A regional schools authority is tendering for a teaching set on stepper drives for its technical colleges, and I want us to bid. It's a small platform on two wheels, each with its own stepper motor, that balances, drives and turns on the spot, controlled from a PC over USB. It's for indoor bench use and can stay tethered. Expect 500 a year. Bids are ranked on price, so building one may cost us 90 euros at most.

The lessons are about our I2C stepper driver, so one per motor rides on board, in plain view. That board has M4 corner holes on a 41.74 mm square, is 49 mm square overall and has parts up to 16.5 mm tall. It gives 800 mA peak per winding and 973 full steps a second. Power comes from the colleges' 12 V, 2 A plug-in supplies (5.5 x 2.1 mm plug, centre positive), and the rated draw is 11 W. The storage trays have compartments of 140 mm each way. Keep it under 700 g, because it will be driven off benches. It should reach 0.8 m/s and recover from a 10 degree lean. Pupils will press on the deck above the axle with up to 100 N, and it will drop 100 mm onto one wheel. Nothing they touch may pass 60 °C. Switched off it may tip, but not onto boards, wires or plugs. A lead plugged in the wrong way round mustn't destroy anything, and worn wheels must be replaceable from any shop.

We're an electronic kit maker. Tooling money covers small, simple tools only, and assembly is two people at a bench with hand tools.

## Design

**What the bench does to it**

Four cases size the structure: a 100 N hand on the deck (50 N a wheel), a 100 mm drop onto one wheel, the fall when power goes off, and the balancing itself. For the drop I assume a peak of about 132 N at the tyre, still to be tested. The price ranking pushes towards bought parts, and towards leaving out anything the driver can do by counting steps.

**Wheels and motors: direct drive**

At 973 steps a second a 1.8 degree motor turns 4.87 times a second, so 0.8 m/s needs a wheel of at least 53 mm. A 1:10 touring-car wheel is 65 mm in diameter and 26 mm wide, comes ready glued and is sold in any model shop. It gives 4.87 x π x 65 = 0.99 m/s with no gearing. A gearbox would add cost, and backlash in the balance loop. A wheel of our own would need tools.

NEMA 17 motors of about 230 g would add 120 g and bring the platform to 700 g or more. I take NEMA 14: 35.2 mm square, 32 mm long, 170 g. At 566 mA it gives 0.07 N m and heats by 0.566² x 6.5 = 2.1 W. At the full 800 mA it would be 4.2 W, so that current is for seconds only.

The chassis weighs about 0.45 kg, with its centre of mass an estimated 10 mm above the axle. At 10 degrees it pulls over with 0.45 x 9.81 x 0.010 x sin 10° = 0.008 N m. Righting 12 degrees should take about 0.02 N m a wheel, under a third of what is there.

**Making two motors one axle**

The motors lie back to back, 1 mm apart, with their faces 65 mm apart. With the wheels on, that makes 125 mm, inside the 140.

Small angles on the upper face holes hang them from the deck. Each wheel pushes up 21.2 mm outside the deck screws. Under the hand that is 50 x 21.2 = 1,060 N mm, and two angles alone would see about 450 MPa. So a steel U under the motors takes both pilots in saddles and is screwed to the lower holes. Its floor is 22 x 2 mm, a section modulus of 14.7 mm³. The hand gives 72 MPa there and the drop (132 x 21.2 = 2,800 N mm) 191 MPa, against 235 for S235. It is laser-cut and bent, and its screw holes are drilled afterwards in a jig that locates on the saddles.

**Hanging the axle from the deck**

The four angles are 1 mm strip of HC300LA, 7 mm wide, stamped in one small die and nickel-plated. This cold-forming steel has a yield of at least 300 MPa. Plain DC01 would reach its yield, about 200 MPa, with the whole hand over one wheel. A drawn collar gives each its own M3 thread, which saves 2,000 loose nuts a year in places that fingers can't reach.

Between angle and deck sits a 5 mm polyamide spacer. Without it the heads of the rear stack screws would stand 1 mm inside the motors. The gap also takes the supply wires.

The deck is rigid PVC, 115 x 64 x 4.5 mm, routed from sheet. A moulded deck would need the largest tool in the product. PVC also insulates under the boards and takes M4 threads, so the four stack screws stand by themselves during assembly.

**Where the boards go**

Two drivers and the USB adapter in a row would take 49 + 49 + 33 = 131 mm and leave 9 mm for every gap and plug. Side by side, the drivers are 98 mm wide: they would reach out over both tyres, and their outer screws would miss a deck that has to fit into the 73 mm between them. So they are stacked at the front, the lower one 5 mm above the deck and the upper one 20 mm above the lower. The stack has no cover, so pupils see the upper board from above and the lower one from the sides. The spacers are turned from polyamide bar, and M4 x 40 screws clamp the stack.

The adapter sits at the rear. A small board with accelerometer and gyro is stuck on its lid, since a balance loop needs the tilt rate too. Over the axle it would lie under the hand that presses on the deck. On the lid it is 37 mm behind the axle. At one turn a second on the spot it feels (2π)² x 0.037 = 1.5 m/s² there, which looks like a lean of over 8 degrees. The firmware must work this out from the step rates and take it off.

The stack pulls forward with about 55 g x 32.5 mm = 1,800 g mm. The adapter with the sensor, the power panel and the floor of the U, which is set behind the axle, pull back. For this reason the panel is steel. In aluminium it would lose about 15 g, the centre of mass would move some 1.3 mm forward, and the platform would balance about 7 degrees off level.

**Falling over safely**

There is no caster or brake, so with the power off it tips. Forward, it lands on the heads of the front stack screws at 53 degrees. The motor leads pass the deck's front edge in a 2.5 mm bevel and stay 0.9 mm off the floor; without the bevel they would all but touch. Backward, it lands at 30 degrees on two feet of the power panel, which also holds the 5.5 x 2.1 socket and a rocker switch. A 10 mm thick plug may stand about 31 mm out of the panel before it touches.

**Plugs that go in one way**

The adapter's case is white ABS in two halves. Buying a plain box would mean cutting four windows, three of them with rib slots. The windows open towards the seam instead, so both moulds open straight, without slides, and stay small and simple. Slots over the three ports take the ribs of the bus plugs, and sills below them stop a plug that is upside down. The sensor's header is shrouded in the same way. The drivers' headers are bare. A plug turned round there trips a self-resetting 200 mA fuse in the adapter's 5 V.

**Wires, assembly and service**

The left motor goes to the lower driver and the right one to the upper. One supply pair for each driver runs from the panel over the motors and up through a slot in the deck. Push-button terminals need no tool.

The motors are laid in the U first and the angles are tightened with their legs on a flat. The stack screws go into the deck before the motors block them. Then come panel, axle, adapter, sensor and lower driver, which is wired while its buttons are open, and then the upper driver. The hubs go on last, with their set screws tightened before the wheels cover them.

**Check against the brief**

- Compartment of 140 mm: met, at 125 x 119 x 110 mm upright and about 125 mm long when tipped forward.
- Under 700 g: met by estimate. The first estimate is 575 g, and the pieces add up to about 610 g. A tenth more would still pass.
- 0.8 m/s: the step rate allows 0.99 m/s, but the motors' torque at that rate has to be worked out for 12 V and tested. Turning on the spot and control over USB: not shown until the firmware is written and tried.
- Recovery from 10 degrees: to be tested. The torque is there, but the firmware is not part of this design.
- 100 N on the deck above the axle: to be tested. With the hand in the middle the steel parts hold, with at most 101 MPa in an angle (25 N x 4.7 mm on 1.17 mm³) and 72 MPa in the U. With the whole hand over one wheel they see twice that: 202 MPa against 300 in the two angles there, and 144 against 235 in the U. The angles' collar has to be tried in its steel before the die is ordered. The bought wheels and motor bearings are to be tested. The sensor is out of the hand's way, but only 24 mm of deck lie free between the stack and the bus plugs. Fingers fit there; a palm would press on boards or plugs, which need a guard or more room.
- 100 mm drop: to be tested. By calculation the U holds, and so do the angles, with about 200 MPa against 300. The 5 mm motor shaft sees 132 x 17 = 2,240 N mm at the motor's face, or 183 MPa. Its yield must be asked of the maker.
- 11 W at 12 V: to be tested. Copper loss and shaft power come to 2 x (2.1 + 2.1) = 8.4 W before driver losses.
- 60 °C: to be tested. I expect motor cases near 50 °C. At 800 mA the rise would double from 30 to 60 K, to some 80 °C. So the adapter's firmware must allow more than 566 mA for only 5 seconds in any minute, and never for holding. That adds 2.1 x 5/60 = 0.2 W, some 3 K. The driver chips can be touched too, and their heat isn't worked out. Above 60 °C they need a heat sink or a clear guard.
- Resting off boards, wires and plugs: met for boards. The motor leads have only 0.9 mm, and nothing in the model holds them in the bevel yet: they need a clip or glue there. To be tested with the colleges' supply plugs, which may stand no more than 31 mm out of the panel.
- Wrong plugging: met by ribs at adapter and sensor. At the drivers only the fuse protects, which is to be tested. Supply wires swapped at a driver's terminals meet its diode and 2 A fuse; try that with the bus plugged in.
- Drivers in view: met for the upper one, missed for the lower one, which shows only from the sides. Is that enough for the lessons? If not, it must go to the rear. The adapter, with the sensor on its lid, then needs another place, which is still to be found: under the rear of the deck the socket and switch are in the way.
- Shop-bought wheels: met, by the usual 12 mm hexagon and one M4 screw. Hand tools: met, with screwdrivers, hex keys, spanners, crimping pliers and soldering irons. The lower driver's plug and buttons can only be reached with the upper board off.
- 90 euros: not shown. Parts, work and the tools' share must be costed before we bid.

One more weak spot: the drivers' two M3 hole squares leave webs of only 0.34 mm between neighbouring holes. This platform uses neither square, so one must go before release, if you agree to change the board.

**The lower driver's place, and the firmware**

The model that follows keeps the drivers stacked. It doesn't have the other layout, with one driver at the rear, which waits for your answer. The current limit and the sensor's correction for turns stand there only as notes for the firmware. Both hold up the platform's release until they are written and tried.

design.py (build123d, millimetres) builds the pieces and their assembly, and ends with product, the parts list, where each made piece names the folder of its shop programs. Its other words: bodies: what moves as one, the first standing still; joins: how the copies of a body hold; joints: a tree, each at 0 in the pose drawn; rolls: how it runs on the floor; cables: drawn only; order: each copy with the way it comes from, and how far; show: about six seconds of the product at work; along: threaded on before the wire is fixed; carries: the load of its use; yearly: how many are made in a year; spec: the ratings, loads, sizes and flows of such a product; drives: what moves each axis; balances: it walks, flies, swims or balances. Part 1 of 2:

FILE: design.py
"""Two-wheeled stepper platform: a plate on two NEMA 14 motors, two stacked I2C drivers, a USB-I2C adapter and a tilt sensor."""
import math

from build123d import *


# ---- Wheels: 1:10 touring size, bought with the tyre glued on
TYRE_D, WHEEL_W, TRACK = 65, 26, 99
AXLE_Z = TYRE_D / 2
LIP_R, LIP_T, SEAT_R = 28, 1.5, 26
BEAD_W, RIB_R, RIB_W = 2.2, 27.3, 1.2  # bead seat and the rib behind it
TREAD_T, TREAD_CROWN, TREAD_DEPTH, MID_GROOVE = 2.2, 0.4, 0.9, 1.8
GROOVES, GROOVE_PHASE = 14, 46
SPOKES, SPOKE_BACK = 10, 6
SPOKE_ROWS = [(7.5, 3.9, 10.1), (11, 3.2, 10.9), (15.5, 2.6, 11.3), (20, 2.2, 11), (24.4, 2, 10.2)]  # radius, width, height of the crest
NAVE_D, NAVE_TOP, NAVE_BORE = 17, 10.2, 8.4
LUGS, LUG_R, LUG_D, LUG_DEPTH = 5, 6.3, 2, 2.4
RING_R, RING_TOP, RIVET_R, RIVETS_A_GAP = 21, 8, 22.3, 3
WEB_Z, WEB_T = 6.5, 1.5  # the web that the wheel screw clamps
HEX_AF, HEX_PLAY = 12, 0.15  # 12 mm wheel hexagon of 1:10 model cars

# ---- Hub
HUB_L, HUB_BORE_L, HUB_PILOT_D, HUB_PILOT_L, HUB_CHAMFER, HUB_SET_Z = 21, 12.5, 4.8, 13.1, 0.4, 5.5
WHEEL_SCREW_D, WHEEL_SCREW_L, SET_SCREW_D, SET_SCREW_L = 4, 8, 3, 4

# ---- Motor: NEMA 14 face, four M3 on a 26 square, pilot 22, shaft 5
MOTOR_W, MOTOR_GAP, MOTOR_PITCH = 35.2, 1, 26
FRONT_L, CORE_L, REAR_L, LUG_L = 7, 17, 8, 1.5
CAP_CORNER, CORE_CORNER, PILOT_D, PILOT_H = 2.6, 6, 22, 2
SEAM_PITCH, SEAM_W = 1, 0.1  # seams between the core's laminations
MOTOR_L = FRONT_L + CORE_L + REAR_L
SHAFT_D, SHAFT_PLAY, SHAFT_OUT, FLAT_DEPTH, FLAT_L = 5, 0.02, 15, 0.5, 11
BEARING_D, BEARING_W, WAVE_T = 16, 5, 0.6  # 625 bearings and wave washer
POCKET_AF, POCKET_L, YOKE_AF, STATOR_BORE, AIR_GAP = 32, 4.2, 30, 20.1, 0.15
POLES, POLE_TEETH, POLE_W, SHOE_R, SHOE_ANGLE, LINER_T = 8, 5, 3.6, 11.3, 34, 0.35
COIL_FROM, COIL_TO, COIL_T, FORMER_H = 11.9, 14.5, 2.1, 3.4
ROTOR_TEETH, CUP_L, CUP_GAP, MAGNET_D, MAGNET_L = 50, 7.7, 0.6, 17, 2.6
TIE_L, TIE_SINK, GROMMET_W, GROMMET_L = 25, 3, 8, 4.2
FACE_X = MOTOR_GAP / 2 + MOTOR_L

# ---- Brackets, spacers and plate
BRACKET_T, BRACKET_W, BRACKET_R, BRACKET_END, BRACKET_CORNER = 1, 7, 1, 4, 0.5
BRACKET_DROP, BRACKET_REACH = 7, 5.2  # from the outer faces to the motor's hole and to the plate's
COLLAR_H = 1.1  # drawn collar with the M3 thread
M3, M4, M3_HOLE, M4_HOLE, WASHER_T, LOCK_T, SAFETY_T = 3, 4, 3.2, 4.3, 0.5, 0.4, 0.8
PLATE_M3, HANGER_HOLE, LEAD_IN, SUNK_D, SUNK_HEAD_D = 3.4, 3.6, 0.3, 6.9, 6.72  # the hangers' holes take up the play of cradle and brackets
STACK_SCREW_L, HANGER_SCREW_L, FACE_SCREW_L, CRADLE_SCREW_L, INLET_SCREW_L = 40, 12, 5, 6, 8
SPACER_D, SHORT_L, LONG_L, BRACKET_SPACER_D, SPACER_EDGE = 8, 5, 20, 7, 0.2
PLATE_L, PLATE_W, PLATE_T, PLATE_EDGE = 115, 64, 4.5, 0.3
LEAD_WAY_W, LEAD_WAY = 15, 2.5  # bevel under the front edge, in which the motor leads lie
FEED_Y, FEED_SLOT_L, FEED_SLOT_W = -6.4, 10, 4  # way of the supply wires through the plate
HANGER_X = FACE_X + BRACKET_T - BRACKET_REACH
BRACKET_Z = AXLE_Z + MOTOR_PITCH / 2 + BRACKET_DROP
PLATE_Z = BRACKET_Z + SHORT_L
DECK_Z = PLATE_Z + PLATE_T

# ---- Motor cradle, under the motors
SHEET_T, SHEET_R, SHEET_CORNER = 2, 2, 2  # cradle and inlet panel
CRADLE_GAP, CRADLE_FRONT, CRADLE_BACK, CRADLE_ARM, CRADLE_H, SADDLE_D = 1.7, -4, 18, -17, 15.5, PILOT_D + 0.2
CRADLE_AXLE = SHEET_T + CRADLE_GAP + MOTOR_W / 2

# ---- Power inlet, under the rear of the plate
INLET_Y, INLET_W, INLET_H, INLET_FLANGE, INLET_CORNER, INLET_DROP = 42, 44, 38, 14, 3, 15
INLET_PITCH, INLET_REACH = 34, 9.5
FOOT_W, FOOT_H = 7, 13  # two feet stop a fall to the rear; the panel's weight brings the centre of mass over the axle
JACK_X, JACK_D, JACK_L, JACK_TAG = -12.5, 8, 13, 2.2  # 5.5 x 2.1 socket with an M8 x 1 neck
SWITCH_X, SWITCH_W, SWITCH_H, SWITCH_L, SWITCH_TAG, PANEL_PLAY = 9, 19, 12.7, 17.1, 3.5, 0.2  # rocker switch for a 19.2 x 12.9 cut-out

# ---- Driver boards
STACK_PITCH, STACK_Y = 41.74, -32.5
DRIVER_W, DRIVER_L, DRIVER_T, EAR_D, EAR_FILLET = 37, 42, 1.6, 7, 1
INNER_PITCHES, INNER_HOLE = (26, 31), M3_HOLE  # M3 patterns of NEMA 14 and NEMA 17
DRIVER_Z = (DECK_Z + SHORT_L, DECK_Z + SHORT_L + DRIVER_T + LONG_L)
PITCH, PIN_W, PIN_HOLE, PIN_OUT, PIN_TAIL = 2.54, 0.64, 1, 6, DRIVER_T + 0.8  # 2.54 mm pin headers; all leads are clipped 0.8 under the board
PLUG_L, PLUG_CAVITY, PIN_GRIP = 14, 2, 0.04
SOCKET_W = PIN_W - PIN_GRIP
KEY_W, KEY_H, KEY_L, KEY_PITCH, KEY_PLAY = 0.7, 1, 7, 2 * PITCH, 0.25  # two ribs on one face key the plug
POLE_PITCH, TERMINAL_W, TERMINAL_H, TERMINAL_ROWS, TERMINAL_HOLE = 3.5, 8.5, 9.6, 5, 1.1
TERMINAL_FRONT, TERMINAL_BACK, ENTRY_Z, ENTRY_D, GUIDE_TOP, BUTTON_TOP = -6.2, 5.7, 7, 2.9, 12.2, 15
CAN_D, CAN_H, SLEEVE_T, CAN_PITCH, CAN_LEAD = 9.9, 16.3, 0.2, 5, 0.6
TERMINALS = {"TB1": (0, 15.5, 180), "TB2": (-4.55, -15.5, 0), "TB3": (4.55, -15.5, 0)}  # x, y, turn
CAPACITORS = {"C7": (11.8, -4.2, 90), "C10": (-11.8, -4.2, 90)}
JUMPER_HEADERS = {"J1": (13, 3.6, 180), "J2": (-13, 3.6, 180)}
BUS_HEADER, FUSE_AT = (-7.4, 15.4, 90), (7.2, 15, 90)

# ---- Adapter
CASE_W, CASE_L, CASE_H, CASE_Y, CASE_CORNER = 49, 33, 13, 40, 3.5
CASE_WALL, CASE_FLOOR, CASE_SEAM, CASE_DRAFT, CASE_TOP_R, CASE_FOOT_R = 1.5, 1.2, 2.4, 1, 2.2, 1.5
ADAPTER_W, ADAPTER_L, ADAPTER_T, ADAPTER_Z, ADAPTER_CORNER = 44.5, 29.5, 1, 3.2, 2
BOSSES, BOSS_D, BOSS_HOLE, CASE_SCREW_Z = [(-18.5, -1.5), (18.5, -1.5)], 4.4, 4.9, 2
BOSS_RIB_T, BOSS_RIB_SPAN, ROOT_R, LIP_PLAY = 0.9, 6.6, 0.4, 0.2
WINDOW_DRAFT, WINDOW_FLARE = 3, 0.5  # the windows' sides lean, and are so much wider at the seam
PORT_PITCH, PORT_Y, PORT_SETBACK = 12.5, -6.2, 4.04  # the pins end inside the wall
PORTS = [(k * PORT_PITCH, PORT_Y) for k in (-1, 0, 1)]
LED_AT, LED_D, LED_HOLE = (17, 10.5), 3, 0.9
USB_AT, USB_W, USB_H, USB_PEGS, USB_PEG_HOLE = (-14, 10), 7.7, 4, 4.4, 0.9  # USB mini-B socket
CASE_PAD, PAD_CORNER = (31, 27, 1), 2
CASE_Z = DECK_Z + CASE_PAD[2]

# ---- Tilt sensor, on the adapter's lid, out of the way of a hand on the deck
SENSOR_W, SENSOR_L, SENSOR_T, SENSOR_AT = 22, 18, 1.6, (6, 37, -90)  # turned so that its lead leaves toward the ports
SENSOR_HEADER = (-9.3, -4.3, 90)
AUX_PITCH, AUX_PIN_W, AUX_PIN_HOLE, AUX_PIN_OUT = 2, 0.5, 0.8, 4  # the 3.3 V expansion header is of the 2.0 mm series, which takes no bus plug
SENSOR_SOCKET, SHROUD_T, SHROUD_H = (8, -2, 90), 0.8, 9.5
SENSOR_PAD = (12, 16, 2)
LID_Z = CASE_Z + CASE_H
SENSOR_Z = LID_Z + SENSOR_PAD[2]

WIRE_D, BUS_WIRE_D, WIRE_BEND = 1.4, 1.2, 3.2  # the least bend radius is in diameters

ON_BASE = (Align.CENTER, Align.CENTER, Align.MIN)
HANGING = (Align.CENTER, Align.CENTER, Align.MAX)


def square(pitch, y=0):
    """The corners of a square hole pattern."""
    return [(a * pitch / 2, y + b * pitch / 2) for a in (-1, 1) for b in (-1, 1)]


def row(count, pitch=PITCH):
    return [(k - (count - 1) / 2) * pitch for k in range(count)]


def spot(x, y, turn=0, z=0):
    return Location((x, y, z), (0, 0, turn))


def pins_of(place, offsets):
    """Where the leads of a part at (x, y, turn) meet its board."""
    return [tuple((spot(*place) * Pos(*offset)).position)[:2] for offset in offsets]


HANGERS = [(a * HANGER_X, b * MOTOR_PITCH / 2) for a in (-1, 1) for b in (-1, 1)]
POSTS = square(STACK_PITCH, STACK_Y)
INLET_SCREWS = [(x, INLET_Y - INLET_REACH) for x in row(2, INLET_PITCH)]
TERMINAL_PINS = [(x, y) for x in row(2, POLE_PITCH) for y in row(2, TERMINAL_ROWS)]


def turned(points):
    """A solid of revolution about z from its (radius, z) outline."""
    with BuildPart() as part:
        with BuildSketch(Plane.XZ):
            with BuildLine():
                Polyline(*points, close=True)
            make_face()
        revolve(axis=Axis.Z)
    return part.part


# ======================================================================== chassis
def make_plate():
    with BuildPart() as plate:
        Box(PLATE_W, PLATE_L, PLATE_T, align=ON_BASE)
        chamfer(plate.edges().filter_by(Plane.XY), PLATE_EDGE)
        with Locations(*[(x, y, PLATE_T) for x, y in POSTS]):  # tapped, so that each stack screw stands by itself
            CounterSinkHole(M4 / 2, M4 / 2 + LEAD_IN, counter_sink_angle=90)
        with Locations(*[(x, y, PLATE_T) for x, y in HANGERS]):
            CounterSinkHole(HANGER_HOLE / 2, HANGER_HOLE / 2 + LEAD_IN, counter_sink_angle=90)
        with Locations(*[(x, y, PLATE_T) for x, y in INLET_SCREWS]):  # under the adapter
            CounterSinkHole(PLATE_M3 / 2, SUNK_D / 2, counter_sink_angle=90)
        with Locations(*POSTS):
            Cone(M4 / 2 + LEAD_IN, M4 / 2, LEAD_IN, align=ON_BASE, mode=Mode.SUBTRACT)
        with BuildSketch():
            with Locations((0, FEED_Y)):
                SlotOverall(FEED_SLOT_L, FEED_SLOT_W)
        extrude(amount=PLATE_T, mode=Mode.SUBTRACT)
        with BuildSketch():
            with Locations((0, -PLATE_L / 2 - 1)):
                SlotCenterToCenter(LEAD_WAY_W, 2 * (LEAD_WAY + 1))
        extrude(amount=LEAD_WAY + 0.5, taper=45, mode=Mode.SUBTRACT)
    return plate.part


def angle_section(thickness, radius, foot, upright):
    """A strip bent square: its outer corner at the origin, its foot along x and its upright along y."""
    with BuildSketch() as section:
        Rectangle(foot, thickness, align=Align.MIN)
        Rectangle(thickness, upright, align=Align.MIN)
        fillet(section.vertices().sort_by_distance((thickness, thickness))[0], radius)
        fillet(section.vertices().sort_by_distance((0, 0))[0], radius + thickness)
    return section.sketch


def make_bracket():
    """The plate's leg lies on z = 0 along +x; the motor's leg stands at x = 0."""
    with BuildPart() as bracket:
        extrude(Plane.XZ * angle_section(BRACKET_T, BRACKET_R, BRACKET_REACH + BRACKET_END, BRACKET_DROP + BRACKET_END), BRACKET_W / 2, both=True)
        fillet(bracket.edges().filter_by(Axis.Z).group_by(Axis.X)[-1] + bracket.edges().filter_by(Axis.X).group_by(Axis.Z)[-1], BRACKET_CORNER)
        with Locations((BRACKET_REACH, 0, BRACKET_T)):
            Cylinder((M3 + BRACKET_T) / 2, COLLAR_H, align=ON_BASE)
            Hole(M3 / 2)
        with Locations(Plane.YZ * Pos(0, BRACKET_DROP)):
            Hole(M3_HOLE / 2)
    return bracket.part


BEND_OUT = SHEET_R + SHEET_T


def cradle_cheek():
    """Seen along the axle, from the end of the bend upward: a saddle for the motor's pilot, and an arm to its front hole."""
    root = BEND_OUT + SHEET_T / 2
    with BuildSketch() as cheek:
        Polygon((CRADLE_FRONT, 0), (CRADLE_BACK, 0), (CRADLE_BACK, CRADLE_H), (CRADLE_ARM, CRADLE_H), (CRADLE_ARM, root), (CRADLE_FRONT, root), align=None)
        fillet([v for v in cheek.vertices() if v.Y > root or v.X < CRADLE_FRONT], SHEET_CORNER)
        fillet(cheek.vertices().sort_by_distance((CRADLE_FRONT, root))[0], SHEET_T / 2)
        with Locations((0, CRADLE_AXLE)):
            Circle(SADDLE_D / 2, mode=Mode.SUBTRACT)
        split(bisect_by=Plane.XZ.offset(-BEND_OUT), keep=Keep.BOTTOM)
    return cheek.sketch


CRADLE_HOLES = [(y, CRADLE_AXLE - MOTOR_PITCH / 2) for y in row(2, MOTOR_PITCH)]


def make_motor_cradle():
    """Ties the two motors into one axle by their pilots and lower holes; z = 0 is its underside."""
    with BuildPart() as cradle:
        extrude(Plane.XZ.offset(-CRADLE_BACK) * Pos(-FACE_X - SHEET_T, 0) * angle_section(SHEET_T, SHEET_R, FACE_X + SHEET_T, BEND_OUT), CRADLE_BACK - CRADLE_FRONT, dir=(0, -1, 0))
        with BuildSketch(Plane.YZ.offset(-FACE_X)):
            add(cradle_cheek())
            with Locations(*CRADLE_HOLES):
                Circle(M3_HOLE / 2, mode=Mode.SUBTRACT)
        extrude(amount=-SHEET_T)
        mirror(about=Plane.YZ)
    return cradle.part


def make_inlet_panel():
    """Its flange lies on z = 0 along +y, and its wall stands at y = 0."""
    with BuildPart() as panel:
        extrude(Plane.YZ * angle_section(SHEET_T, SHEET_R, INLET_FLANGE, INLET_H), INLET_W / 2, both=True)
        with Locations((0, 0, INLET_H)):
            Box(INLET_W - 2 * FOOT_W, 2 * SHEET_T, FOOT_H, align=HANGING, mode=Mode.SUBTRACT)
        fillet(panel.edges().filter_by(Axis.Y).filter_by_position(Axis.Z, INLET_H - FOOT_H - 1, INLET_H + 1), INLET_CORNER)
        fillet(panel.edges().filter_by(Axis.Z).group_by(Axis.Y)[-1], SHEET_CORNER)
        with BuildSketch(Plane.XZ):
            with Locations((JACK_X, INLET_DROP)):
                Circle((JACK_D + PANEL_PLAY) / 2)
            with Locations((SWITCH_X, INLET_DROP)):
                Rectangle(SWITCH_W + PANEL_PLAY, SWITCH_H + PANEL_PLAY)
        extrude(amount=-SHEET_T, mode=Mode.SUBTRACT)
        with Locations(*[(x, INLET_REACH) for x in row(2, INLET_PITCH)]):
            Hole(M3 / 2)
    return panel.part


def spacer(diameter, bore, length):
    with BuildPart() as tube:
        Cylinder(diameter / 2, length, align=ON_BASE)
        chamfer(tube.edges().filter_by(GeomType.CIRCLE), SPACER_EDGE)
        with Locations((0, 0, length)):
            CounterSinkHole(bore / 2, bore / 2 + LEAD_IN, counter_sink_angle=90)
    return tube.part


def make_short_spacer():
    return spacer(SPACER_D, M4_HOLE, SHORT_L)


def make_long_spacer():
    return spacer(SPACER_D, M4_HOLE, LONG_L)


def make_bracket_spacer():
    return spacer(BRACKET_SPACER_D, PLATE_M3, SHORT_L)


def pad(width, length, thickness):
    with BuildPart() as tape:
        with BuildSketch():
            RectangleRounded(width, length, PAD_CORNER)
        extrude(amount=thickness)
    return tape.part


def make_case_pad():
    return pad(*CASE_PAD)


def make_sensor_pad():
    return pad(*SENSOR_PAD)


# ======================================================================== wheels: z points outward from the wheel's middle
HALF_W = WHEEL_W / 2
BEAD_OUT = HALF_W - LIP_T
BEAD_IN = BEAD_OUT - BEAD_W
LIP_EDGE = 0.4
INSERT_W, INSERT_R, INSERT_BORE = 2 * (BEAD_IN - RIB_W), TYRE_D / 2 - TREAD_T, 50.6  # the foam ring is stretched 3% over the rim


def rim_outside():
    """The rim's outer contour from the inner lip to the outer one: lips, bead seats and bead ribs."""
    half = [(SEAT_R, BEAD_IN - RIB_W), (RIB_R, BEAD_IN - RIB_W + 0.1), (RIB_R, BEAD_IN - 0.1), (SEAT_R, BEAD_IN), (SEAT_R, BEAD_OUT), (LIP_R, BEAD_OUT + 0.1), (LIP_R, HALF_W - LIP_EDGE), (LIP_R - LIP_EDGE, HALF_W)]
    return [(r, -z) for r, z in reversed(half)] + half


def make_rim():
    dish = [(26.4, HALF_W), (24.9, 12), (24.7, 10.7), (23.7, 10.3), (23.4, RING_TOP), (RING_R + 0.2, RING_TOP), (RING_R, SPOKE_BACK)]
    barrel = [(24.2, SPOKE_BACK), (24.6, -HALF_W + 0.8), (25.4, -HALF_W)]
    nave = [(WHEEL_SCREW_D / 2 + 0.1, 0), (NAVE_D / 2 - 0.2, 0), (NAVE_D / 2, SPOKE_BACK), (NAVE_D / 2 - 0.2, NAVE_TOP - 0.6), (NAVE_D / 2 - 1.2, NAVE_TOP), (NAVE_BORE / 2 + 0.3, NAVE_TOP),
            (NAVE_BORE / 2, NAVE_TOP - 0.3), (NAVE_BORE / 2 - 0.1, WEB_Z + WEB_T), (WHEEL_SCREW_D / 2 + 0.1, WEB_Z + WEB_T)]
    with BuildPart() as spoke:
        for radius, width, crest in SPOKE_ROWS:
            with BuildSketch(Plane.YZ.offset(radius)):
                with BuildLine():
                    shoulder = width / 2 - 0.3
                    Polyline((-shoulder, crest - 0.4), (-width / 2, SPOKE_BACK), (width / 2, SPOKE_BACK), (shoulder, crest - 0.4))
                    ThreePointArc((shoulder, crest - 0.4), (0, crest), (-shoulder, crest - 0.4))
                make_face()
        loft()
    with BuildPart() as rim:
        add(turned(rim_outside() + dish + barrel))
        add(turned(nave))
        with PolarLocations(0, SPOKES):
            add(spoke.part)
        with BuildSketch(Plane.XY.offset(WEB_Z)):
            RegularPolygon((HEX_AF + HEX_PLAY) / 2, 6, major_radius=False, rotation=30)
        extrude(amount=-WEB_Z, taper=-0.6, mode=Mode.SUBTRACT)
        with Locations((0, 0, NAVE_TOP)), PolarLocations(LUG_R, LUGS, 180):  # mock wheel-nut holes
            Cone(LUG_D / 2 - 0.1, LUG_D / 2, LUG_DEPTH, align=HANGING, mode=Mode.SUBTRACT)
        step = 360 / SPOKES / (RIVETS_A_GAP + 1)
        for k in range(1, RIVETS_A_GAP + 1):  # mock rivets between the spokes
            with Locations((0, 0, RING_TOP)), PolarLocations(RIVET_R, SPOKES, k * step):
                Cone(0.55, 0.35, 0.4, align=ON_BASE)
    return rim.part


def tyre_room():
    """The hollow of the tyre, from one bead to the other."""
    half = [(SEAT_R, BEAD_IN), (RIB_R + 0.2, BEAD_IN), (LIP_R + 0.8, 10.6), (INSERT_R - 0.7, 10.6), (INSERT_R, 9.7)]
    return half + [(r, -z) for r, z in reversed(half)]


def make_tyre():
    radius, side, shoulder = TYRE_D / 2, HALF_W - 0.2, 11.2

    def unrolled(back, across):
        """A point of the tread, so far back from a groove's tip, on the plane that touches the tread at the groove's middle."""
        return radius * math.sin((back - 14) / radius), across

    with BuildPart() as grooves:
        with BuildSketch(Plane.YZ.offset(SEAT_R)):
            for way in (1, -1):
                with BuildLine():
                    ThreePointArc(unrolled(0, way * 1.8), unrolled(14, way * 4.1), unrolled(29.5, way * 13.5))
                    Line(unrolled(29.5, way * 13.5), unrolled(27.3, way * 13.5))
                    ThreePointArc(unrolled(27.3, way * 13.5), unrolled(13.5, way * 5.2), unrolled(0, way * 2.8))
                    ThreePointArc(unrolled(0, way * 2.8), unrolled(-0.5, way * 2.3), unrolled(0, way * 1.8))
                make_face()
                with BuildLine():
                    Polyline(unrolled(15.4, way * 8), unrolled(16.1, way * 7.6), unrolled(21, way * 13.5), unrolled(19.5, way * 13.5), close=True)
                make_face()
        extrude(amount=radius + 1 - SEAT_R)
        with BuildSketch(Plane.XZ):
            with BuildLine():
                floor, edge = radius - TREAD_DEPTH, HALF_W + 1
                ThreePointArc((floor - 2 * TREAD_CROWN, -edge), (floor, 0), (floor - 2 * TREAD_CROWN, edge))
                Polyline((floor - 2 * TREAD_CROWN, edge), (0, edge), (0, -edge), (floor - 2 * TREAD_CROWN, -edge))
            make_face()
        revolve(axis=Axis.Z, mode=Mode.SUBTRACT)
    with BuildPart() as tyre:
        with BuildSketch(Plane.XZ):
            with BuildLine():
                Polyline(*tyre_room())
                for way in (1, -1):
                    Polyline((SEAT_R, way * BEAD_IN), (SEAT_R, way * BEAD_OUT), (LIP_R, way * (BEAD_OUT + 0.1)), (LIP_R, way * side), (radius - 2.2, way * side))
                    ThreePointArc((radius - 2.2, way * side), (radius - 1, way * (side - 0.45)), (radius - TREAD_CROWN, way * shoulder))
                    ThreePointArc((radius - TREAD_CROWN, way * shoulder), (radius - TREAD_CROWN / 4, way * shoulder / 2), (radius, way * MID_GROOVE / 2))
                Polyline((radius, -MID_GROOVE / 2), (radius - TREAD_DEPTH, 0.2 - MID_GROOVE / 2), (radius - TREAD_DEPTH, MID_GROOVE / 2 - 0.2), (radius, MID_GROOVE / 2))
            make_face()
        revolve(axis=Axis.Z)
        with PolarLocations(0, GROOVES, GROOVE_PHASE + math.degrees(14 / radius)):
            add(grooves.part, mode=Mode.SUBTRACT)
    return tyre.part


def make_tyre_insert():
    with BuildPart() as insert:
        Cylinder(INSERT_R, INSERT_W)
        Hole(INSERT_BORE / 2)
    return insert.part


def hub_bore():
    """From the motor's end: lead-in, reamed seat of the shaft, the drill's run-out and the M4 thread."""
    point = (HUB_PILOT_D - WHEEL_SCREW_D) / 2 / math.tan(math.radians(59))
    return [(SHAFT_D / 2 + HUB_CHAMFER, 0), (SHAFT_D / 2, HUB_CHAMFER), (SHAFT_D / 2, HUB_BORE_L), (HUB_PILOT_D / 2, HUB_BORE_L), (HUB_PILOT_D / 2, HUB_PILOT_L),
            (WHEEL_SCREW_D / 2, HUB_PILOT_L + point), (WHEEL_SCREW_D / 2, HUB_L - HUB_CHAMFER), (WHEEL_SCREW_D / 2 + HUB_CHAMFER, HUB_L)]


HUB_FACE_R, HUB_BEVEL = HEX_AF / 2 - 0.3, 1.5


def make_hub():
    with BuildPart() as hub:
        with BuildSketch():
            RegularPolygon(HEX_AF / 2, 6, major_radius=False)
        extrude(amount=HUB_L)
        corners = [(HUB_FACE_R, HUB_L), (HUB_FACE_R + HUB_BEVEL, HUB_L - HUB_BEVEL), (HUB_FACE_R + HUB_BEVEL, HUB_BEVEL), (HUB_FACE_R, 0)]
        add(turned(hub_bore() + corners), mode=Mode.INTERSECT)
        with Locations(Location((0, 0, HUB_SET_Z), (-90, 0, 0))):
            Cylinder(SET_SCREW_D / 2, HEX_AF, align=ON_BASE, mode=Mode.SUBTRACT)
    return hub.part


# ======================================================================== the bought motor: its face on z = 0, shaft to +z, leads to +x
CORE_MID = -FRONT_L - CORE_L / 2
SLEEVE_L = -CORE_MID - CUP_GAP / 2 - CUP_L - BEARING_W


def bevelled_square(corner):
    with BuildSketch() as outline:
        Rectangle(MOTOR_W, MOTOR_W)
        chamfer(outline.vertices(), corner)
    return outline.sketch


def octagon(across):
    with BuildSketch() as outline:
        RegularPolygon(across / 2, POLES, major_radius=False, rotation=180 / POLES)
    return outline.sketch


def end_cap(length):
    """Outer face on z = 0, core at z = -length: corner lugs, room for the coils' ends, bearing hub."""
    with BuildPart() as cap:
        extrude(bevelled_square(CAP_CORNER), -length - LUG_L)
        chamfer(cap.edges().group_by(Axis.Z)[-1], 0.4)
        extrude(Pos(0, 0, -length) * bevelled_square(CORE_CORNER), -LUG_L, mode=Mode.SUBTRACT)
        extrude(Pos(0, 0, -length) * octagon(POCKET_AF), POCKET_L, mode=Mode.SUBTRACT)
        Cylinder(BEARING_D / 2 + 1.8, length - 1, align=HANGING)
    return cap.part


def make_motor_front_cap():
    with BuildPart() as cap:
        add(end_cap(FRONT_L))
        Cylinder(PILOT_D / 2, PILOT_H, align=ON_BASE)
        chamfer(cap.edges().group_by(Axis.Z)[-1], 0.3)
        with Locations((0, 0, WAVE_T)):
            Cylinder(BEARING_D / 2, FRONT_L, align=HANGING, mode=Mode.SUBTRACT)
        Hole(4)
        with Locations(*square(MOTOR_PITCH)):
            Hole(3 / 2)
    return cap.part


def make_motor_rear_cap():
    """Drawn like the front cap, from its outer face."""
    with BuildPart() as cap:
        add(end_cap(REAR_L))
        with Locations((0, 0, -1)):
            Cylinder(BEARING_D / 2, REAR_L, align=HANGING, mode=Mode.SUBTRACT)
        Hole(5)
        with Locations(*square(MOTOR_PITCH)):
            CounterBoreHole(M3_HOLE / 2, 3, TIE_SINK)
        with Locations((MOTOR_W / 2, 0, -REAR_L)):
            Box(4, GROMMET_W, GROMMET_L, align=ON_BASE, mode=Mode.SUBTRACT)
    return cap.part


def slots(inset=0.0):
    """The eight winding slots between the poles, less a liner of that thickness."""
    with BuildSketch() as room:
        add(octagon(YOKE_AF - 2 * inset))
        Circle(SHOE_R + inset, mode=Mode.SUBTRACT)
        with PolarLocations(YOKE_AF / 2, POLES):
            Rectangle(YOKE_AF / 3, POLE_W + 2 * inset, mode=Mode.SUBTRACT)
    return room.sketch


def shoe_gaps():
    with BuildSketch() as gaps:
        with PolarLocations(SHOE_R - 0.5, POLES, 180 / POLES):
            Rectangle(3, math.radians(360 / POLES - SHOE_ANGLE) * STATOR_BORE / 2)
    return gaps.sketch


def make_motor_stator():
    tooth = 360 / ROTOR_TEETH
    with BuildPart() as stator:
        with BuildSketch():
            add(bevelled_square(CORE_CORNER))
            Circle(STATOR_BORE / 2, mode=Mode.SUBTRACT)
            add(slots(), mode=Mode.SUBTRACT)
            add(shoe_gaps(), mode=Mode.SUBTRACT)
            for angle in row(POLE_TEETH - 1, tooth):
                with PolarLocations(STATOR_BORE / 2, POLES, angle):
                    Rectangle(1, 0.65, mode=Mode.SUBTRACT)
            with Locations(*square(MOTOR_PITCH)):
                Circle(M3_HOLE / 2, mode=Mode.SUBTRACT)
        extrude(amount=CORE_L / 2, both=True)
        with BuildPart(mode=Mode.PRIVATE) as seam:
            with BuildSketch():
                Rectangle(MOTOR_W + 1, MOTOR_W + 1)
                add(offset(bevelled_square(CORE_CORNER), -SEAM_W, kind=Kind.INTERSECTION, mode=Mode.PRIVATE), mode=Mode.SUBTRACT)
            extrude(amount=SEAM_W / 2, both=True)
        with Locations(*[(0, 0, z) for z in row(round(CORE_L / SEAM_PITCH) - 1, SEAM_PITCH)]):
            add(seam.part, mode=Mode.SUBTRACT)
    return stator.part


def make_motor_former():
    """Lines half of each slot, and fences the coils' ends; z = 0 is the core's middle."""
    with BuildPart() as former:
        with BuildSketch(Plane.XY.offset(CORE_L / 2)):
            add(slots())
            add(slots(LINER_T), mode=Mode.SUBTRACT)
            add(shoe_gaps(), mode=Mode.SUBTRACT)
        extrude(amount=0.3 - CORE_L / 2)
        with BuildSketch(Plane.XY.offset(CORE_L / 2)):
            add(octagon(POCKET_AF - 0.6))
            Circle(SHOE_R - 0.5, mode=Mode.SUBTRACT)
            add(slots(LINER_T), mode=Mode.SUBTRACT)
            add(shoe_gaps(), mode=Mode.SUBTRACT)
        extrude(amount=LINER_T)
        with BuildSketch(Plane.XY.offset(CORE_L / 2 + LINER_T)):
            add(octagon(POCKET_AF - 0.6))
            add(octagon(YOKE_AF), mode=Mode.SUBTRACT)
            Circle(SHOE_R + LINER_T)
            Circle(SHOE_R - 0.5, mode=Mode.SUBTRACT)
            add(shoe_gaps(), mode=Mode.SUBTRACT)
        extrude(amount=FORMER_H - LINER_T)
        with Locations((POCKET_AF / 2, 0, CORE_L / 2 + 1)):  # way out for the leads
            Box(3, GROMMET_W - 1, FORMER_H, align=ON_BASE, mode=Mode.SUBTRACT)
    return former.part


def make_motor_coil():
    inside = (POLE_W + 2 * LINER_T, CORE_L + 2 * LINER_T)
    with BuildPart() as coil:
        with BuildSketch(Plane.YZ.offset(COIL_FROM)):
            RectangleRounded(inside[0] + 2 * COIL_T, inside[1] + 2 * COIL_T, COIL_T + 0.5)
            Rectangle(*inside, mode=Mode.SUBTRACT)
        extrude(amount=COIL_TO - COIL_FROM)
    return coil.part


def make_motor_rotor_cup():
    radius = STATOR_BORE / 2 - AIR_GAP
    with BuildPart() as cup:
        with BuildSketch(Plane.XY.offset(CUP_GAP / 2)):
            Circle(radius)
            with PolarLocations(radius, ROTOR_TEETH):
                Rectangle(1.2, 0.7, mode=Mode.SUBTRACT)
            Circle(SHAFT_D / 2, mode=Mode.SUBTRACT)
        extrude(amount=CUP_L)
        Cylinder(MAGNET_D / 2, MAGNET_L, mode=Mode.SUBTRACT)
    return cup.part


def ring(outside, bore, length):
    with BuildPart() as part:
        Cylinder(outside / 2, length, align=ON_BASE)
        Hole(bore / 2)
    return part.part


def make_motor_magnet():
    return ring(MAGNET_D, SHAFT_D, MAGNET_L)


def make_motor_sleeve():
    return ring(7, SHAFT_D, SLEEVE_L)


def make_motor_inner_ring():
    return ring(7.6, SHAFT_D, BEARING_W)


def make_motor_outer_ring():
    return turned([(3.85, 0.3), (6.6, 0.3), (6.6, 0), (BEARING_D / 2, 0), (BEARING_D / 2, BEARING_W), (6.6, BEARING_W), (6.6, BEARING_W - 0.3), (3.85, BEARING_W - 0.3)])


def make_motor_wave_washer():
    return ring(BEARING_D - 0.2, 12, WAVE_T)


def make_motor_shaft():
    with BuildPart() as shaft:
        thin = (SHAFT_D - SHAFT_PLAY) / 2
        add(turned([(0, 1 - MOTOR_L), (SHAFT_D / 2, 1 - MOTOR_L), (SHAFT_D / 2, 0), (thin, 0), (thin, SHAFT_OUT - 0.4), (thin - 0.4, SHAFT_OUT), (0, SHAFT_OUT)]))
        with Locations((SHAFT_D / 2 - FLAT_DEPTH, 0, SHAFT_OUT)):
            Box(1, SHAFT_D, FLAT_L, align=(Align.MIN, Align.CENTER, Align.MAX), mode=Mode.SUBTRACT)
    return shaft.part


LEAD_PITCH, LEAD_Z = 1.55, 2.6


def make_motor_grommet():
    """In the rear cap's notch, z = 0 at the core."""
    with BuildPart() as grommet:
        with Locations((POCKET_AF / 2, 0, 0)):
            Box((MOTOR_W - POCKET_AF) / 2, GROMMET_W, GROMMET_L, align=(Align.MIN, Align.CENTER, Align.MIN))
        with Locations((MOTOR_W / 2, 0, 0)):
            Box(0.6, GROMMET_W + 2, GROMMET_L + 0.8, align=(Align.MIN, Align.CENTER, Align.MIN))
        with BuildSketch(Plane.YZ):
            with Locations((0, LEAD_Z)):
                SlotCenterToCenter(3 * LEAD_PITCH, WIRE_D + 0.4)
        extrude(amount=MOTOR_W, mode=Mode.SUBTRACT)
    return grommet.part


# ======================================================================== fasteners
def slotted_screw(length, d=M3):
    """ISO 1207 cheese head screw."""
    head, height, slot = {M3: (5.5, 2, 0.8), M4: (7, 2.6, 1.2)}[d]
    with BuildPart() as screw:
        Cylinder(head / 2, height, align=ON_BASE)
        fillet(screw.edges().group_by(Axis.Z)[-1], 0.5)
        Cylinder(d / 2, length, align=HANGING)
        chamfer(screw.edges().group_by(Axis.Z)[0], d / 10)
        with Locations((0, 0, height)):
            Box(head, slot, 0.45 * height, align=HANGING, mode=Mode.SUBTRACT)
    return screw.part


def button_screw(length):
    with BuildPart() as screw:  # ISO 7380 M4
        add(turned([(0, -length), (1.55, -length), (2, 0.5 - length), (2, 0), (3.8, 0), (3.8, 0.35), (3.45, 0.9), (2.6, 1.7), (1.55, 2.2), (0, 2.2)]))
        with BuildSketch(Plane.XY.offset(2.2)):
            RegularPolygon(1.25, 6, major_radius=False)
        extrude(amount=-1.3, mode=Mode.SUBTRACT)
    return screw.part


def make_inlet_screw():
    with BuildPart() as screw:  # ISO 10642 M3
        add(turned([(0, -INLET_SCREW_L), (1.2, -INLET_SCREW_L), (1.5, 0.3 - INLET_SCREW_L), (M3 / 2, (M3 - SUNK_HEAD_D) / 2), (SUNK_HEAD_D / 2, 0), (0, 0)]))
        with BuildSketch():
            RegularPolygon(1, 6, major_radius=False)
        extrude(amount=-1.2, mode=Mode.SUBTRACT)
    return screw.part


def make_set_screw():
    with BuildPart() as screw:  # ISO 4026
        Cylinder(SET_SCREW_D / 2, SET_SCREW_L, align=HANGING)
        chamfer(screw.edges().group_by(Axis.Z)[0], 0.35)
        with BuildSketch():
            RegularPolygon(0.75, 6, major_radius=False)
        extrude(amount=-1.5, mode=Mode.SUBTRACT)
    return screw.part


def make_case_screw():
    return turned([(0, -8), (0.2, -8), (1.1, -6.2), (1.1, 0), (2.1, 0), (2.1, 1.05), (1.4, 1.8), (0, 1.8)])


def hexagon_nut(d, across, height):
    with BuildPart() as nut:
        with BuildSketch():
            RegularPolygon(across / 2, 6, major_radius=False)
        extrude(amount=height)
        rim, bevel = 0.585 * across, 0.06 * across
        add(turned([(d / 2, 0), (across / 2, 0), (rim, bevel), (rim, height - bevel), (across / 2, height), (d / 2, height)]), mode=Mode.INTERSECT)
    return nut.part


def make_safety_washer():
    return ring(7, M4_HOLE, SAFETY_T)


def make_lock_washer():
    with BuildPart() as washer:  # DIN 6797 A
        with BuildSketch():
            Circle(3)
            with PolarLocations(3, 6):
                Rectangle(1.4, 1.1, mode=Mode.SUBTRACT)
            Circle(M3_HOLE / 2, mode=Mode.SUBTRACT)
        extrude(amount=LOCK_T)
    return washer.part


# ======================================================================== bought parts in the inlet panel: z = 0 is its outer face
def make_power_socket():
    """For a 5.5 x 2.1 plug, centre positive."""
    with BuildPart() as socket:
        add(turned([(0, -9), (3.25, -9), (3.25, -8), (JACK_D / 2, -8), (JACK_D / 2, 0), (5, 0), (5, 2), (2.9, 2), (2.9, -7.5), (1, -7.5), (1, 0.5), (0, 0.5)]))
        with Locations(*[(0, y, -9) for y in row(2, 2 * JACK_TAG)]):
            Box(4, 0.4, JACK_L - 9, align=HANGING)
    return socket.part


def make_power_switch():
    """Snap-in rocker switch with two tags."""
    with BuildPart() as switch:
        Box(SWITCH_W, SWITCH_H, 11, align=HANGING)
        Box(21, 15, 2, align=ON_BASE)
        with BuildSketch(Plane.XZ):
            Polygon((-8.3, 2), (8.3, 2), (8.3, 5.1), (0, 3.1), (-8.3, 2.6), align=None)
        extrude(amount=5, both=True)
        with BuildSketch(Plane.XZ):  # sprung wings behind the panel
            with Locations(*along_x(2, SWITCH_W - 2)):
                with Locations((0, -4)):
                    Rectangle(0.8, 8)
        extrude(amount=SWITCH_H / 2, both=True, mode=Mode.SUBTRACT)
        with BuildSketch(Plane.XZ):
            Polygon((SWITCH_W / 2, -7), (SWITCH_W / 2 + 0.6, -SHEET_T), (SWITCH_W / 2, -SHEET_T), align=None)
            mirror(about=Plane.YZ)
        extrude(amount=3, both=True)
        with Locations(*[(x, 0, -11) for x in row(2, 2 * SWITCH_TAG)]):
            Box(0.8, 4.8, SWITCH_L - 11, align=HANGING)
    return switch.part


# ======================================================================== boards
def driver_outline():
    with BuildSketch() as outline:
        Rectangle(DRIVER_W, DRIVER_L)
        with Locations(*square(STACK_PITCH)):
            Circle(EAR_D / 2)
        on_edge = lambda v: math.isclose(abs(v.X), DRIVER_W / 2) or math.isclose(abs(v.Y), DRIVER_L / 2)
        fillet(outline.vertices().filter_by(on_edge), EAR_FILLET)
    return outline.sketch


def adapter_outline():
    with BuildSketch() as outline:
        RectangleRounded(ADAPTER_W, ADAPTER_L, ADAPTER_CORNER)
    return outline.sketch


def sensor_outline():
    with BuildSketch() as outline:
        RectangleRounded(SENSOR_W, SENSOR_L, 1)
    return outline.sketch


def board(outline, thickness, holes):
    """holes: (diameter, places)."""
    with BuildPart() as laminate:
        extrude(outline, thickness)
        for diameter, places in holes:
            with Locations(*places):
                Hole(diameter / 2)
    return laminate.part


def along_x(count, pitch=PITCH):
    return [(x, 0) for x in row(count, pitch)]


DRIVER_HEADER_PINS = pins_of(BUS_HEADER, along_x(4)) + [p for place in JUMPER_HEADERS.values() for p in pins_of(place, along_x(3))]
PORT_PINS = [p for place in PORTS for p in pins_of(place, along_x(4))]
SOCKET_PINS, AUX_PINS = pins_of(SENSOR_SOCKET, along_x(4)), pins_of(SENSOR_HEADER, along_x(4, AUX_PITCH))


def make_driver_board():
    return board(driver_outline(), DRIVER_T, [
        (M4_HOLE, square(STACK_PITCH)),
        (INNER_HOLE, [p for pitch in INNER_PITCHES for p in square(pitch)]),
        (TERMINAL_HOLE, [p for place in TERMINALS.values() for p in pins_of(place, TERMINAL_PINS)]),
        (PIN_HOLE, DRIVER_HEADER_PINS + [p for place in CAPACITORS.values() for p in pins_of(place, along_x(2, CAN_PITCH))])])


def make_adapter_board():
    return board(adapter_outline(), ADAPTER_T, [(BOSS_HOLE, BOSSES), (PIN_HOLE, PORT_PINS), (LED_HOLE, pins_of(LED_AT, along_x(2))), (USB_PEG_HOLE, pins_of(USB_AT, along_x(2, USB_PEGS)))])


def make_sensor_board():
    return board(sensor_outline(), SENSOR_T, [(PIN_HOLE, SOCKET_PINS), (AUX_PIN_HOLE, AUX_PINS)])


# ======================================================================== bought parts on the boards: z = 0 is the board's top
CHAMBER_W, CHAMBER_FRONT, CHAMBER_BACK, CHAMBER_FLOOR, CHAMBER_TOP, STRIP_T = 2.6, -2.9, 4.2, 0.8, 8.5, 0.4
BUTTON_Y, STEM_W, STEM_L = 0.4, 2, 3.6


def make_terminal_housing():
    """Two-pole push-button terminal; the wires enter from -y."""
    with BuildPart() as housing:
        with BuildSketch(Plane.YZ):
            with BuildLine():
                Polyline((TERMINAL_FRONT + 2.2, 9), (TERMINAL_FRONT, 9), (TERMINAL_FRONT, 5), (TERMINAL_FRONT + 0.8, 0), (TERMINAL_BACK, 0), (TERMINAL_BACK, TERMINAL_H), (-2.6, TERMINAL_H))
                ThreePointArc((-2.6, TERMINAL_H), (-3.25, 9.15), (TERMINAL_FRONT + 2.2, 9))
            make_face()
        extrude(amount=TERMINAL_W / 2, both=True)
        with Locations((-TERMINAL_W / 2, -3.6, 0), (-TERMINAL_W / 2, 4.4, 0)):  # dovetails to the next block
            Box(1, 1.1, 8, align=ON_BASE)
        with Locations(*[Plane.YZ.offset(-TERMINAL_W / 2) * Pos(y, 8) for y in (-3.6, 4.4)]):  # their round heads
            Cylinder(0.7, 1.1)
        with Locations(*[Plane.XZ.offset(-TERMINAL_FRONT) * Pos(x, ENTRY_Z + 0.4) for x in row(2, POLE_PITCH)]):  # crowns over the entries
            Cylinder(2, 3.4, align=HANGING)
        with Locations(*[(x, BUTTON_Y, TERMINAL_H) for x in row(2, POLE_PITCH)]):
            Box(POLE_PITCH - 0.6, 5.6, GUIDE_TOP - TERMINAL_H, align=ON_BASE)
            Box(STEM_W, STEM_L, 2 * (GUIDE_TOP - TERMINAL_H), mode=Mode.SUBTRACT)
        with Locations(*[(x, CHAMBER_FRONT, CHAMBER_FLOOR) for x in row(2, POLE_PITCH)]):
            Box(CHAMBER_W, CHAMBER_BACK - CHAMBER_FRONT, CHAMBER_TOP - CHAMBER_FLOOR, align=(Align.CENTER, Align.MIN, Align.MIN), mode=Mode.SUBTRACT)
        with Locations(*[Plane.XZ.offset(-TERMINAL_FRONT) * Pos(x, ENTRY_Z) for x in row(2, POLE_PITCH)]):
            Cone(ENTRY_D / 2 - 0.3, ENTRY_D / 2, CHAMBER_FRONT - TERMINAL_FRONT, align=HANGING, mode=Mode.SUBTRACT)
        with Locations(*TERMINAL_PINS):
            Box(0.8, 0.5, CHAMBER_FLOOR, align=ON_BASE, mode=Mode.SUBTRACT)
    return housing.part


def make_terminal_button():
    with BuildPart() as button:
        with Locations((0, BUTTON_Y, BUTTON_TOP)):
            Box(POLE_PITCH - 0.6, 6.2, 1.3, align=HANGING)
            fillet(button.edges().filter_by(Axis.X).group_by(Axis.Z)[-1], 0.4)
            Box(STEM_W, STEM_L, BUTTON_TOP - CHAMBER_TOP, align=HANGING)
            Box(POLE_PITCH, 0.8, 0.3, align=HANGING, mode=Mode.SUBTRACT)  # notch for a screwdriver
        with Locations((0, BUTTON_Y, CHAMBER_TOP)):  # its foot keeps it in the housing
            Box(CHAMBER_W, STEM_L + 0.8, STRIP_T, align=HANGING)
    return button.part


def make_terminal_contact():
    """Cage with two solder pins; its leaf presses the wire up against the bar."""
    low, high, back, under_wire = CHAMBER_FLOOR, ENTRY_Z + WIRE_D / 2 + STRIP_T, CHAMBER_BACK, ENTRY_Z - WIRE_D / 2
    with BuildPart() as contact:
        with BuildSketch(Plane.YZ):
            with BuildLine():
                Polyline((CHAMBER_FRONT, low), (back, low), (back, high), (-1.5, high), (-1.5, high - STRIP_T), (back - STRIP_T, high - STRIP_T), (back - STRIP_T, low + STRIP_T),
                         (CHAMBER_FRONT + 0.3, low + STRIP_T), (CHAMBER_FRONT + 0.3, 3), (1.2, under_wire - 0.25), (1, under_wire), (CHAMBER_FRONT, 3.15), close=True)
            make_face()
        extrude(amount=CHAMBER_W / 2, both=True)
        with Locations(*[(0, y, low) for y in row(2, TERMINAL_ROWS)]):
            Box(0.8, 0.5, low + PIN_TAIL, align=HANGING)
    return contact.part


def can_outline(grow):
    radius = CAN_D / 2 + grow
    return [(radius - 0.5, SLEEVE_T - grow), (radius, 0.7), (radius, 1.9), (radius - 0.4, 2.6), (radius, 3.3), (radius, CAN_H - 0.5), (radius - 0.5, CAN_H + grow)]


def make_capacitor_can():
    with BuildPart() as can:
        add(turned([(0, SLEEVE_T), *can_outline(0), (0, CAN_H)]))
        with Locations((0, 0, CAN_H)), PolarLocations(1.6, 3):  # vent score
            Box(3.2, 0.25, 0.15, align=HANGING, mode=Mode.SUBTRACT)
        with Locations(*[(x, 0, SLEEVE_T) for x in row(2, CAN_PITCH)]):
            Cylinder(CAN_LEAD / 2, SLEEVE_T + PIN_TAIL, align=HANGING)
    return can.part


def make_capacitor_sleeve():
    mouth = 3.5
    return turned([(mouth, 0), *can_outline(SLEEVE_T), (mouth, CAN_H + SLEEVE_T), (mouth, CAN_H), *reversed(can_outline(0)), (mouth, SLEEVE_T)])


def header_strip(count, pitch=PITCH, pin_w=PIN_W):
    with BuildPart() as strip:
        with BuildSketch() as outline:
            with Locations(*along_x(count, pitch)):
                cell = pitch / 2
                Polygon(*[(a * x, a * y) for a in (1, -1) for x, y in ((cell, 0.4 - cell), (cell, cell - 0.4), (cell - 0.4, cell), (0.4 - cell, cell))], align=None)
                Rectangle(pin_w - PIN_GRIP, pin_w - PIN_GRIP, mode=Mode.SUBTRACT)
        extrude(amount=pitch)
    return strip.part


def make_sensor_socket():
    """A four-pole header in a shroud, slotted for the plug's ribs and higher than the pins."""
    room = (4 * PITCH + 2 * KEY_PLAY, PITCH + 2 * KEY_PLAY)
    with BuildPart() as socket:
        Box(room[0] + 2 * SHROUD_T, room[1] + 2 * SHROUD_T, SHROUD_H, align=ON_BASE)
        with Locations((0, 0, PITCH)):
            Box(*room, SHROUD_H, align=ON_BASE, mode=Mode.SUBTRACT)
        chamfer(socket.faces().sort_by(Axis.Z)[-1].inner_wires()[0].edges(), LEAD_IN)
        with Locations(*[(x, PITCH, PITCH) for x in row(2, KEY_PITCH)]):
            Box(KEY_W + 2 * KEY_PLAY, PITCH, SHROUD_H, align=ON_BASE, mode=Mode.SUBTRACT)
        with Locations(*along_x(4)):
            Box(SOCKET_W, SOCKET_W, PITCH, align=ON_BASE, mode=Mode.SUBTRACT)
    return socket.part


def make_header_pin(pitch=PITCH, width=PIN_W, out=PIN_OUT):
    with BuildPart() as pin:
        with Locations((0, 0, -PIN_TAIL)):
            Box(width, width, PIN_TAIL + pitch + out, align=ON_BASE)
        chamfer(pin.edges().group_by(Axis.Z)[-1], 0.15)
    return pin.part


def make_port_pin():
    """Bent toward -y; its tail is clipped 0.8 under the board."""
    half, axis, tail, tip = PIN_W / 2, PITCH / 2, -ADAPTER_T - 0.8, -PORT_SETBACK - PIN_OUT
    with BuildPart() as pin:
        with BuildSketch(Plane.YZ) as side:
            Polygon((half, tail), (half, axis + half), (tip, axis + half), (tip, axis - half), (-half, axis - half), (-half, tail), align=None)
            fillet(side.vertices().sort_by_distance((half, axis + half))[0], PIN_W)
        extrude(amount=half, both=True)
    return pin.part

def make_plug():
    """Four-pole crimp housing with its sockets; z = 0 on the header, the wires leave at the top."""
    with BuildPart() as plug:
        Box(4 * PITCH, PITCH, PLUG_L, align=ON_BASE)
        with Locations(*[(x, PITCH / 2, 0) for x in row(2, KEY_PITCH)]):
            Box(KEY_W, 2 * KEY_H, KEY_L, align=ON_BASE)
        with Locations(*[(x, PITCH / 2, z) for x in row(4) for z in (KEY_L - 1, PLUG_L - 1.8)]):  # windows of the sockets' barbs
            Box(1.1, 0.3, 0.9, align=ON_BASE, mode=Mode.SUBTRACT)
        with Locations(*along_x(4)):
            Box(SOCKET_W, SOCKET_W, PLUG_L, align=ON_BASE, mode=Mode.SUBTRACT)
        with Locations(*[(x, 0, PLUG_L) for x in row(4)]):
            Box(PLUG_CAVITY, PLUG_CAVITY, PLUG_L - PIN_OUT, align=HANGING, mode=Mode.SUBTRACT)
    return plug.part


def make_jumper():
    with BuildPart() as jumper:
        Box(2 * PITCH - 0.1, PITCH - 0.1, PIN_OUT, align=ON_BASE)
        with Locations(*along_x(2)):
            Box(SOCKET_W, SOCKET_W, PIN_OUT, align=ON_BASE, mode=Mode.SUBTRACT)
        with Locations((0, 0, PIN_OUT)):
            Box(PITCH + 1.2, 1.3, 1.2, align=HANGING, mode=Mode.SUBTRACT)
    return jumper.part


FUSE_L, FUSE_W, CLIP_L, CLIP_T = 6.1, 2.7, 1.5, 0.3


def make_fuse():
    with BuildPart() as fuse:
        with Locations((0, 0, CLIP_T)):
            Box(FUSE_L, FUSE_W, FUSE_W, align=ON_BASE)
        chamfer(fuse.edges().filter_by(Axis.X).group_by(Axis.Z)[-1], 0.2)
    return fuse.part


def make_fuse_clip():
    with BuildPart() as clip:
        Box(CLIP_L, FUSE_W + 2 * CLIP_T, FUSE_W + 2 * CLIP_T, align=ON_BASE)
        with Locations((0, 0, CLIP_T)):
            Box(CLIP_L, FUSE_W, 2 * FUSE_W, align=ON_BASE, mode=Mode.SUBTRACT)
    return clip.part


def make_lamp():
    top = CASE_H - ADAPTER_Z - ADAPTER_T - 0.2
    flange = top - 5.2
    with BuildPart() as lamp:
        with Locations((0, 0, flange)):
            Cylinder(LED_D / 2, top - flange, align=ON_BASE)
            fillet(lamp.edges().group_by(Axis.Z)[-1], LED_D / 2 - 0.1)
            Cylinder(1.9, 1, align=ON_BASE)
        with Locations(*[(x, 0, flange) for x in row(2)]):
            Box(0.5, 0.5, flange + ADAPTER_T + 0.8, align=HANGING)
    return lamp.part


def make_usb_socket():
    """USB mini-B, mouth 6.9 x 3.1 toward +y."""
    with BuildPart() as socket:
        with Locations((0, -3.35, 0)):
            Box(USB_W, 9.25, USB_H, align=(Align.CENTER, Align.MIN, Align.MIN))
        with BuildSketch(Plane.XZ.offset(-5.9)):
            Polygon((-2.9, 0.45), (2.9, 0.45), (2.9, 1.6), (3.45, 2.2), (3.45, 3.55), (-3.45, 3.55), (-3.45, 2.2), (-2.9, 1.6), align=None)
            with Locations((0, 2.4)):
                Rectangle(5, 1, mode=Mode.SUBTRACT)
        extrude(amount=6, mode=Mode.SUBTRACT)
        with Locations(*along_x(2, USB_PEGS)):
            Cylinder(USB_PEG_HOLE / 2 - 0.05, 0.8, align=HANGING)
    return socket.part


# ======================================================================== adapter case: z = 0 is its underside
BOARD_TOP = ADAPTER_Z + ADAPTER_T
SINK_D = 4.6
PORT_W = 4 * PITCH + 0.6


def case_shell(inset, z_from, z_to, edge):
    """A drafted block from the seam's outline, rounded where it ends."""
    with BuildPart() as shell:
        with BuildSketch(Plane.XY.offset(z_from)):
            RectangleRounded(CASE_W - 2 * inset, CASE_L - 2 * inset, CASE_CORNER - inset)
        extrude(amount=z_to - z_from, taper=CASE_DRAFT)
        if edge:
            fillet(shell.edges().group_by(Axis.Z)[-1 if z_to > z_from else 0], edge)
    return shell.part


def case_top_outside():
    return case_shell(0, CASE_SEAM, CASE_H, CASE_TOP_R)


def case_windows():
    """The ways through the top's walls for the three bus plugs and the USB plug, open toward the seam."""
    with BuildPart() as windows:
        for y, xs, width, height in ((-CASE_L / 2, [x for x, _ in PORTS], PORT_W, PITCH + 0.3), (CASE_L / 2, [USB_AT[0]], USB_W + 0.6, USB_H + 0.3)):
            with BuildSketch(Plane.XZ.offset(-y)) as notches:
                with Locations(*[(x, CASE_SEAM) for x in xs]):
                    Trapezoid(width + WINDOW_FLARE, BOARD_TOP + height - CASE_SEAM, 90 - WINDOW_DRAFT, align=(Align.CENTER, Align.MIN))
                fillet(notches.vertices().group_by(Axis.Y)[-1], ROOT_R)
            extrude(amount=2 * CASE_WALL, both=True)
        with BuildSketch(Plane.XZ.offset(CASE_L / 2)):  # slots for the plugs' ribs
            with Locations(*[(x + side, BOARD_TOP + PITCH) for x, _ in PORTS for side in row(2, KEY_PITCH)]):
                Trapezoid(KEY_W + 2 * KEY_PLAY + 0.1, KEY_H + KEY_PLAY, 90 - WINDOW_DRAFT, align=(Align.CENTER, Align.MIN))
        extrude(amount=2 * CASE_WALL, both=True)
    return windows.part


def make_case_top():
    ceiling = CASE_H - CASE_WALL
    with BuildPart() as boss:  # it goes through the board, and its two ribs clamp it; cored into the lid against sink
        with BuildSketch(Plane.XZ) as section:
            with BuildLine():
                Polyline((0.9, ADAPTER_Z + 0.1), (BOSS_D / 2, ADAPTER_Z + 0.1), (BOSS_D / 2 + 0.08, ceiling), (BOSS_D / 2 + 1, ceiling), (BOSS_D / 2 + 1, CASE_H - 0.1), (0, CASE_H - 0.1), (0, ceiling + 0.5), (0.82, ceiling + 0.5), close=True)
            make_face()
            fillet([section.vertices().sort_by_distance(corner)[0] for corner in ((BOSS_D / 2, ceiling), (0.82, ceiling + 0.5))], ROOT_R)
        revolve(axis=Axis.Z)
        with BuildSketch(Plane.XY.offset(BOARD_TOP)):
            Rectangle(BOSS_RIB_T, BOSS_RIB_SPAN)
            Rectangle(BOSS_D, BOSS_D - 1, mode=Mode.SUBTRACT)
        extrude(amount=ceiling - BOARD_TOP, taper=-0.6)
    with BuildPart() as top:
        add(case_top_outside())
        add(case_shell(CASE_WALL, CASE_SEAM, ceiling, CASE_TOP_R - CASE_WALL), mode=Mode.SUBTRACT)
        with Locations(*BOSSES):
            Cylinder(BOSS_D / 2, ceiling + 0.8, align=ON_BASE, mode=Mode.SUBTRACT)
            add(boss.part)
        with Locations((*LED_AT, ceiling)):
            Cone(LED_D / 2 + 0.15, LED_D / 2 + 0.1, CASE_WALL, align=ON_BASE, mode=Mode.SUBTRACT)
        add(case_windows(), mode=Mode.SUBTRACT)
    return top.part


def case_bottom_outside():
    with BuildPart() as outside:
        add(case_shell(0, CASE_SEAM, 0, CASE_FOOT_R))
        with Locations(*BOSSES):
            Cone(SINK_D / 2 + 0.05, SINK_D / 2, CASE_SCREW_Z, align=ON_BASE, mode=Mode.SUBTRACT)
    return outside.part


def make_case_bottom():
    foot = SINK_D / 2 + 1.25
    with BuildPart() as boss:
        with BuildSketch(Plane.XZ) as section:
            with BuildLine():
                Polyline((1.25, CASE_SCREW_Z), (SINK_D / 2, CASE_SCREW_Z), (SINK_D / 2 + 0.05, 0), (foot, 0), (foot + 1, CASE_FLOOR / 2), (foot + 1, CASE_FLOOR), (foot, CASE_FLOOR), (foot - 0.05, ADAPTER_Z), (1.3, ADAPTER_Z), close=True)
            make_face()
            fillet(section.vertices().sort_by_distance((foot, CASE_FLOOR))[0], ROOT_R)
        revolve(axis=Axis.Z)
    with BuildPart() as bottom:
        add(case_bottom_outside())
        add(case_shell(CASE_WALL + LIP_PLAY, CASE_SEAM, ADAPTER_Z, 0))  # the lip locates the top and carries the board
        for depth, height in ((CASE_WALL + 0.5, ADAPTER_Z), (CASE_WALL, BOARD_TOP - LIP_PLAY)):  # a sill under each port stops the ribs of a plug that is upside down
            with BuildSketch(Plane.XY.offset(CASE_SEAM)):
                with Locations(*[(x, depth / 2 - CASE_L / 2) for x, _ in PORTS]):
                    Rectangle(PORT_W, depth)
            extrude(amount=height - CASE_SEAM, taper=2.5)
        add(case_shell(CASE_WALL + LIP_PLAY + 0.9, ADAPTER_Z, CASE_FLOOR, ROOT_R), mode=Mode.SUBTRACT)
        with Locations(*BOSSES):
            add(boss.part)
            Cylinder(1.25, ADAPTER_Z, align=ON_BASE, mode=Mode.SUBTRACT)
    return bottom.part
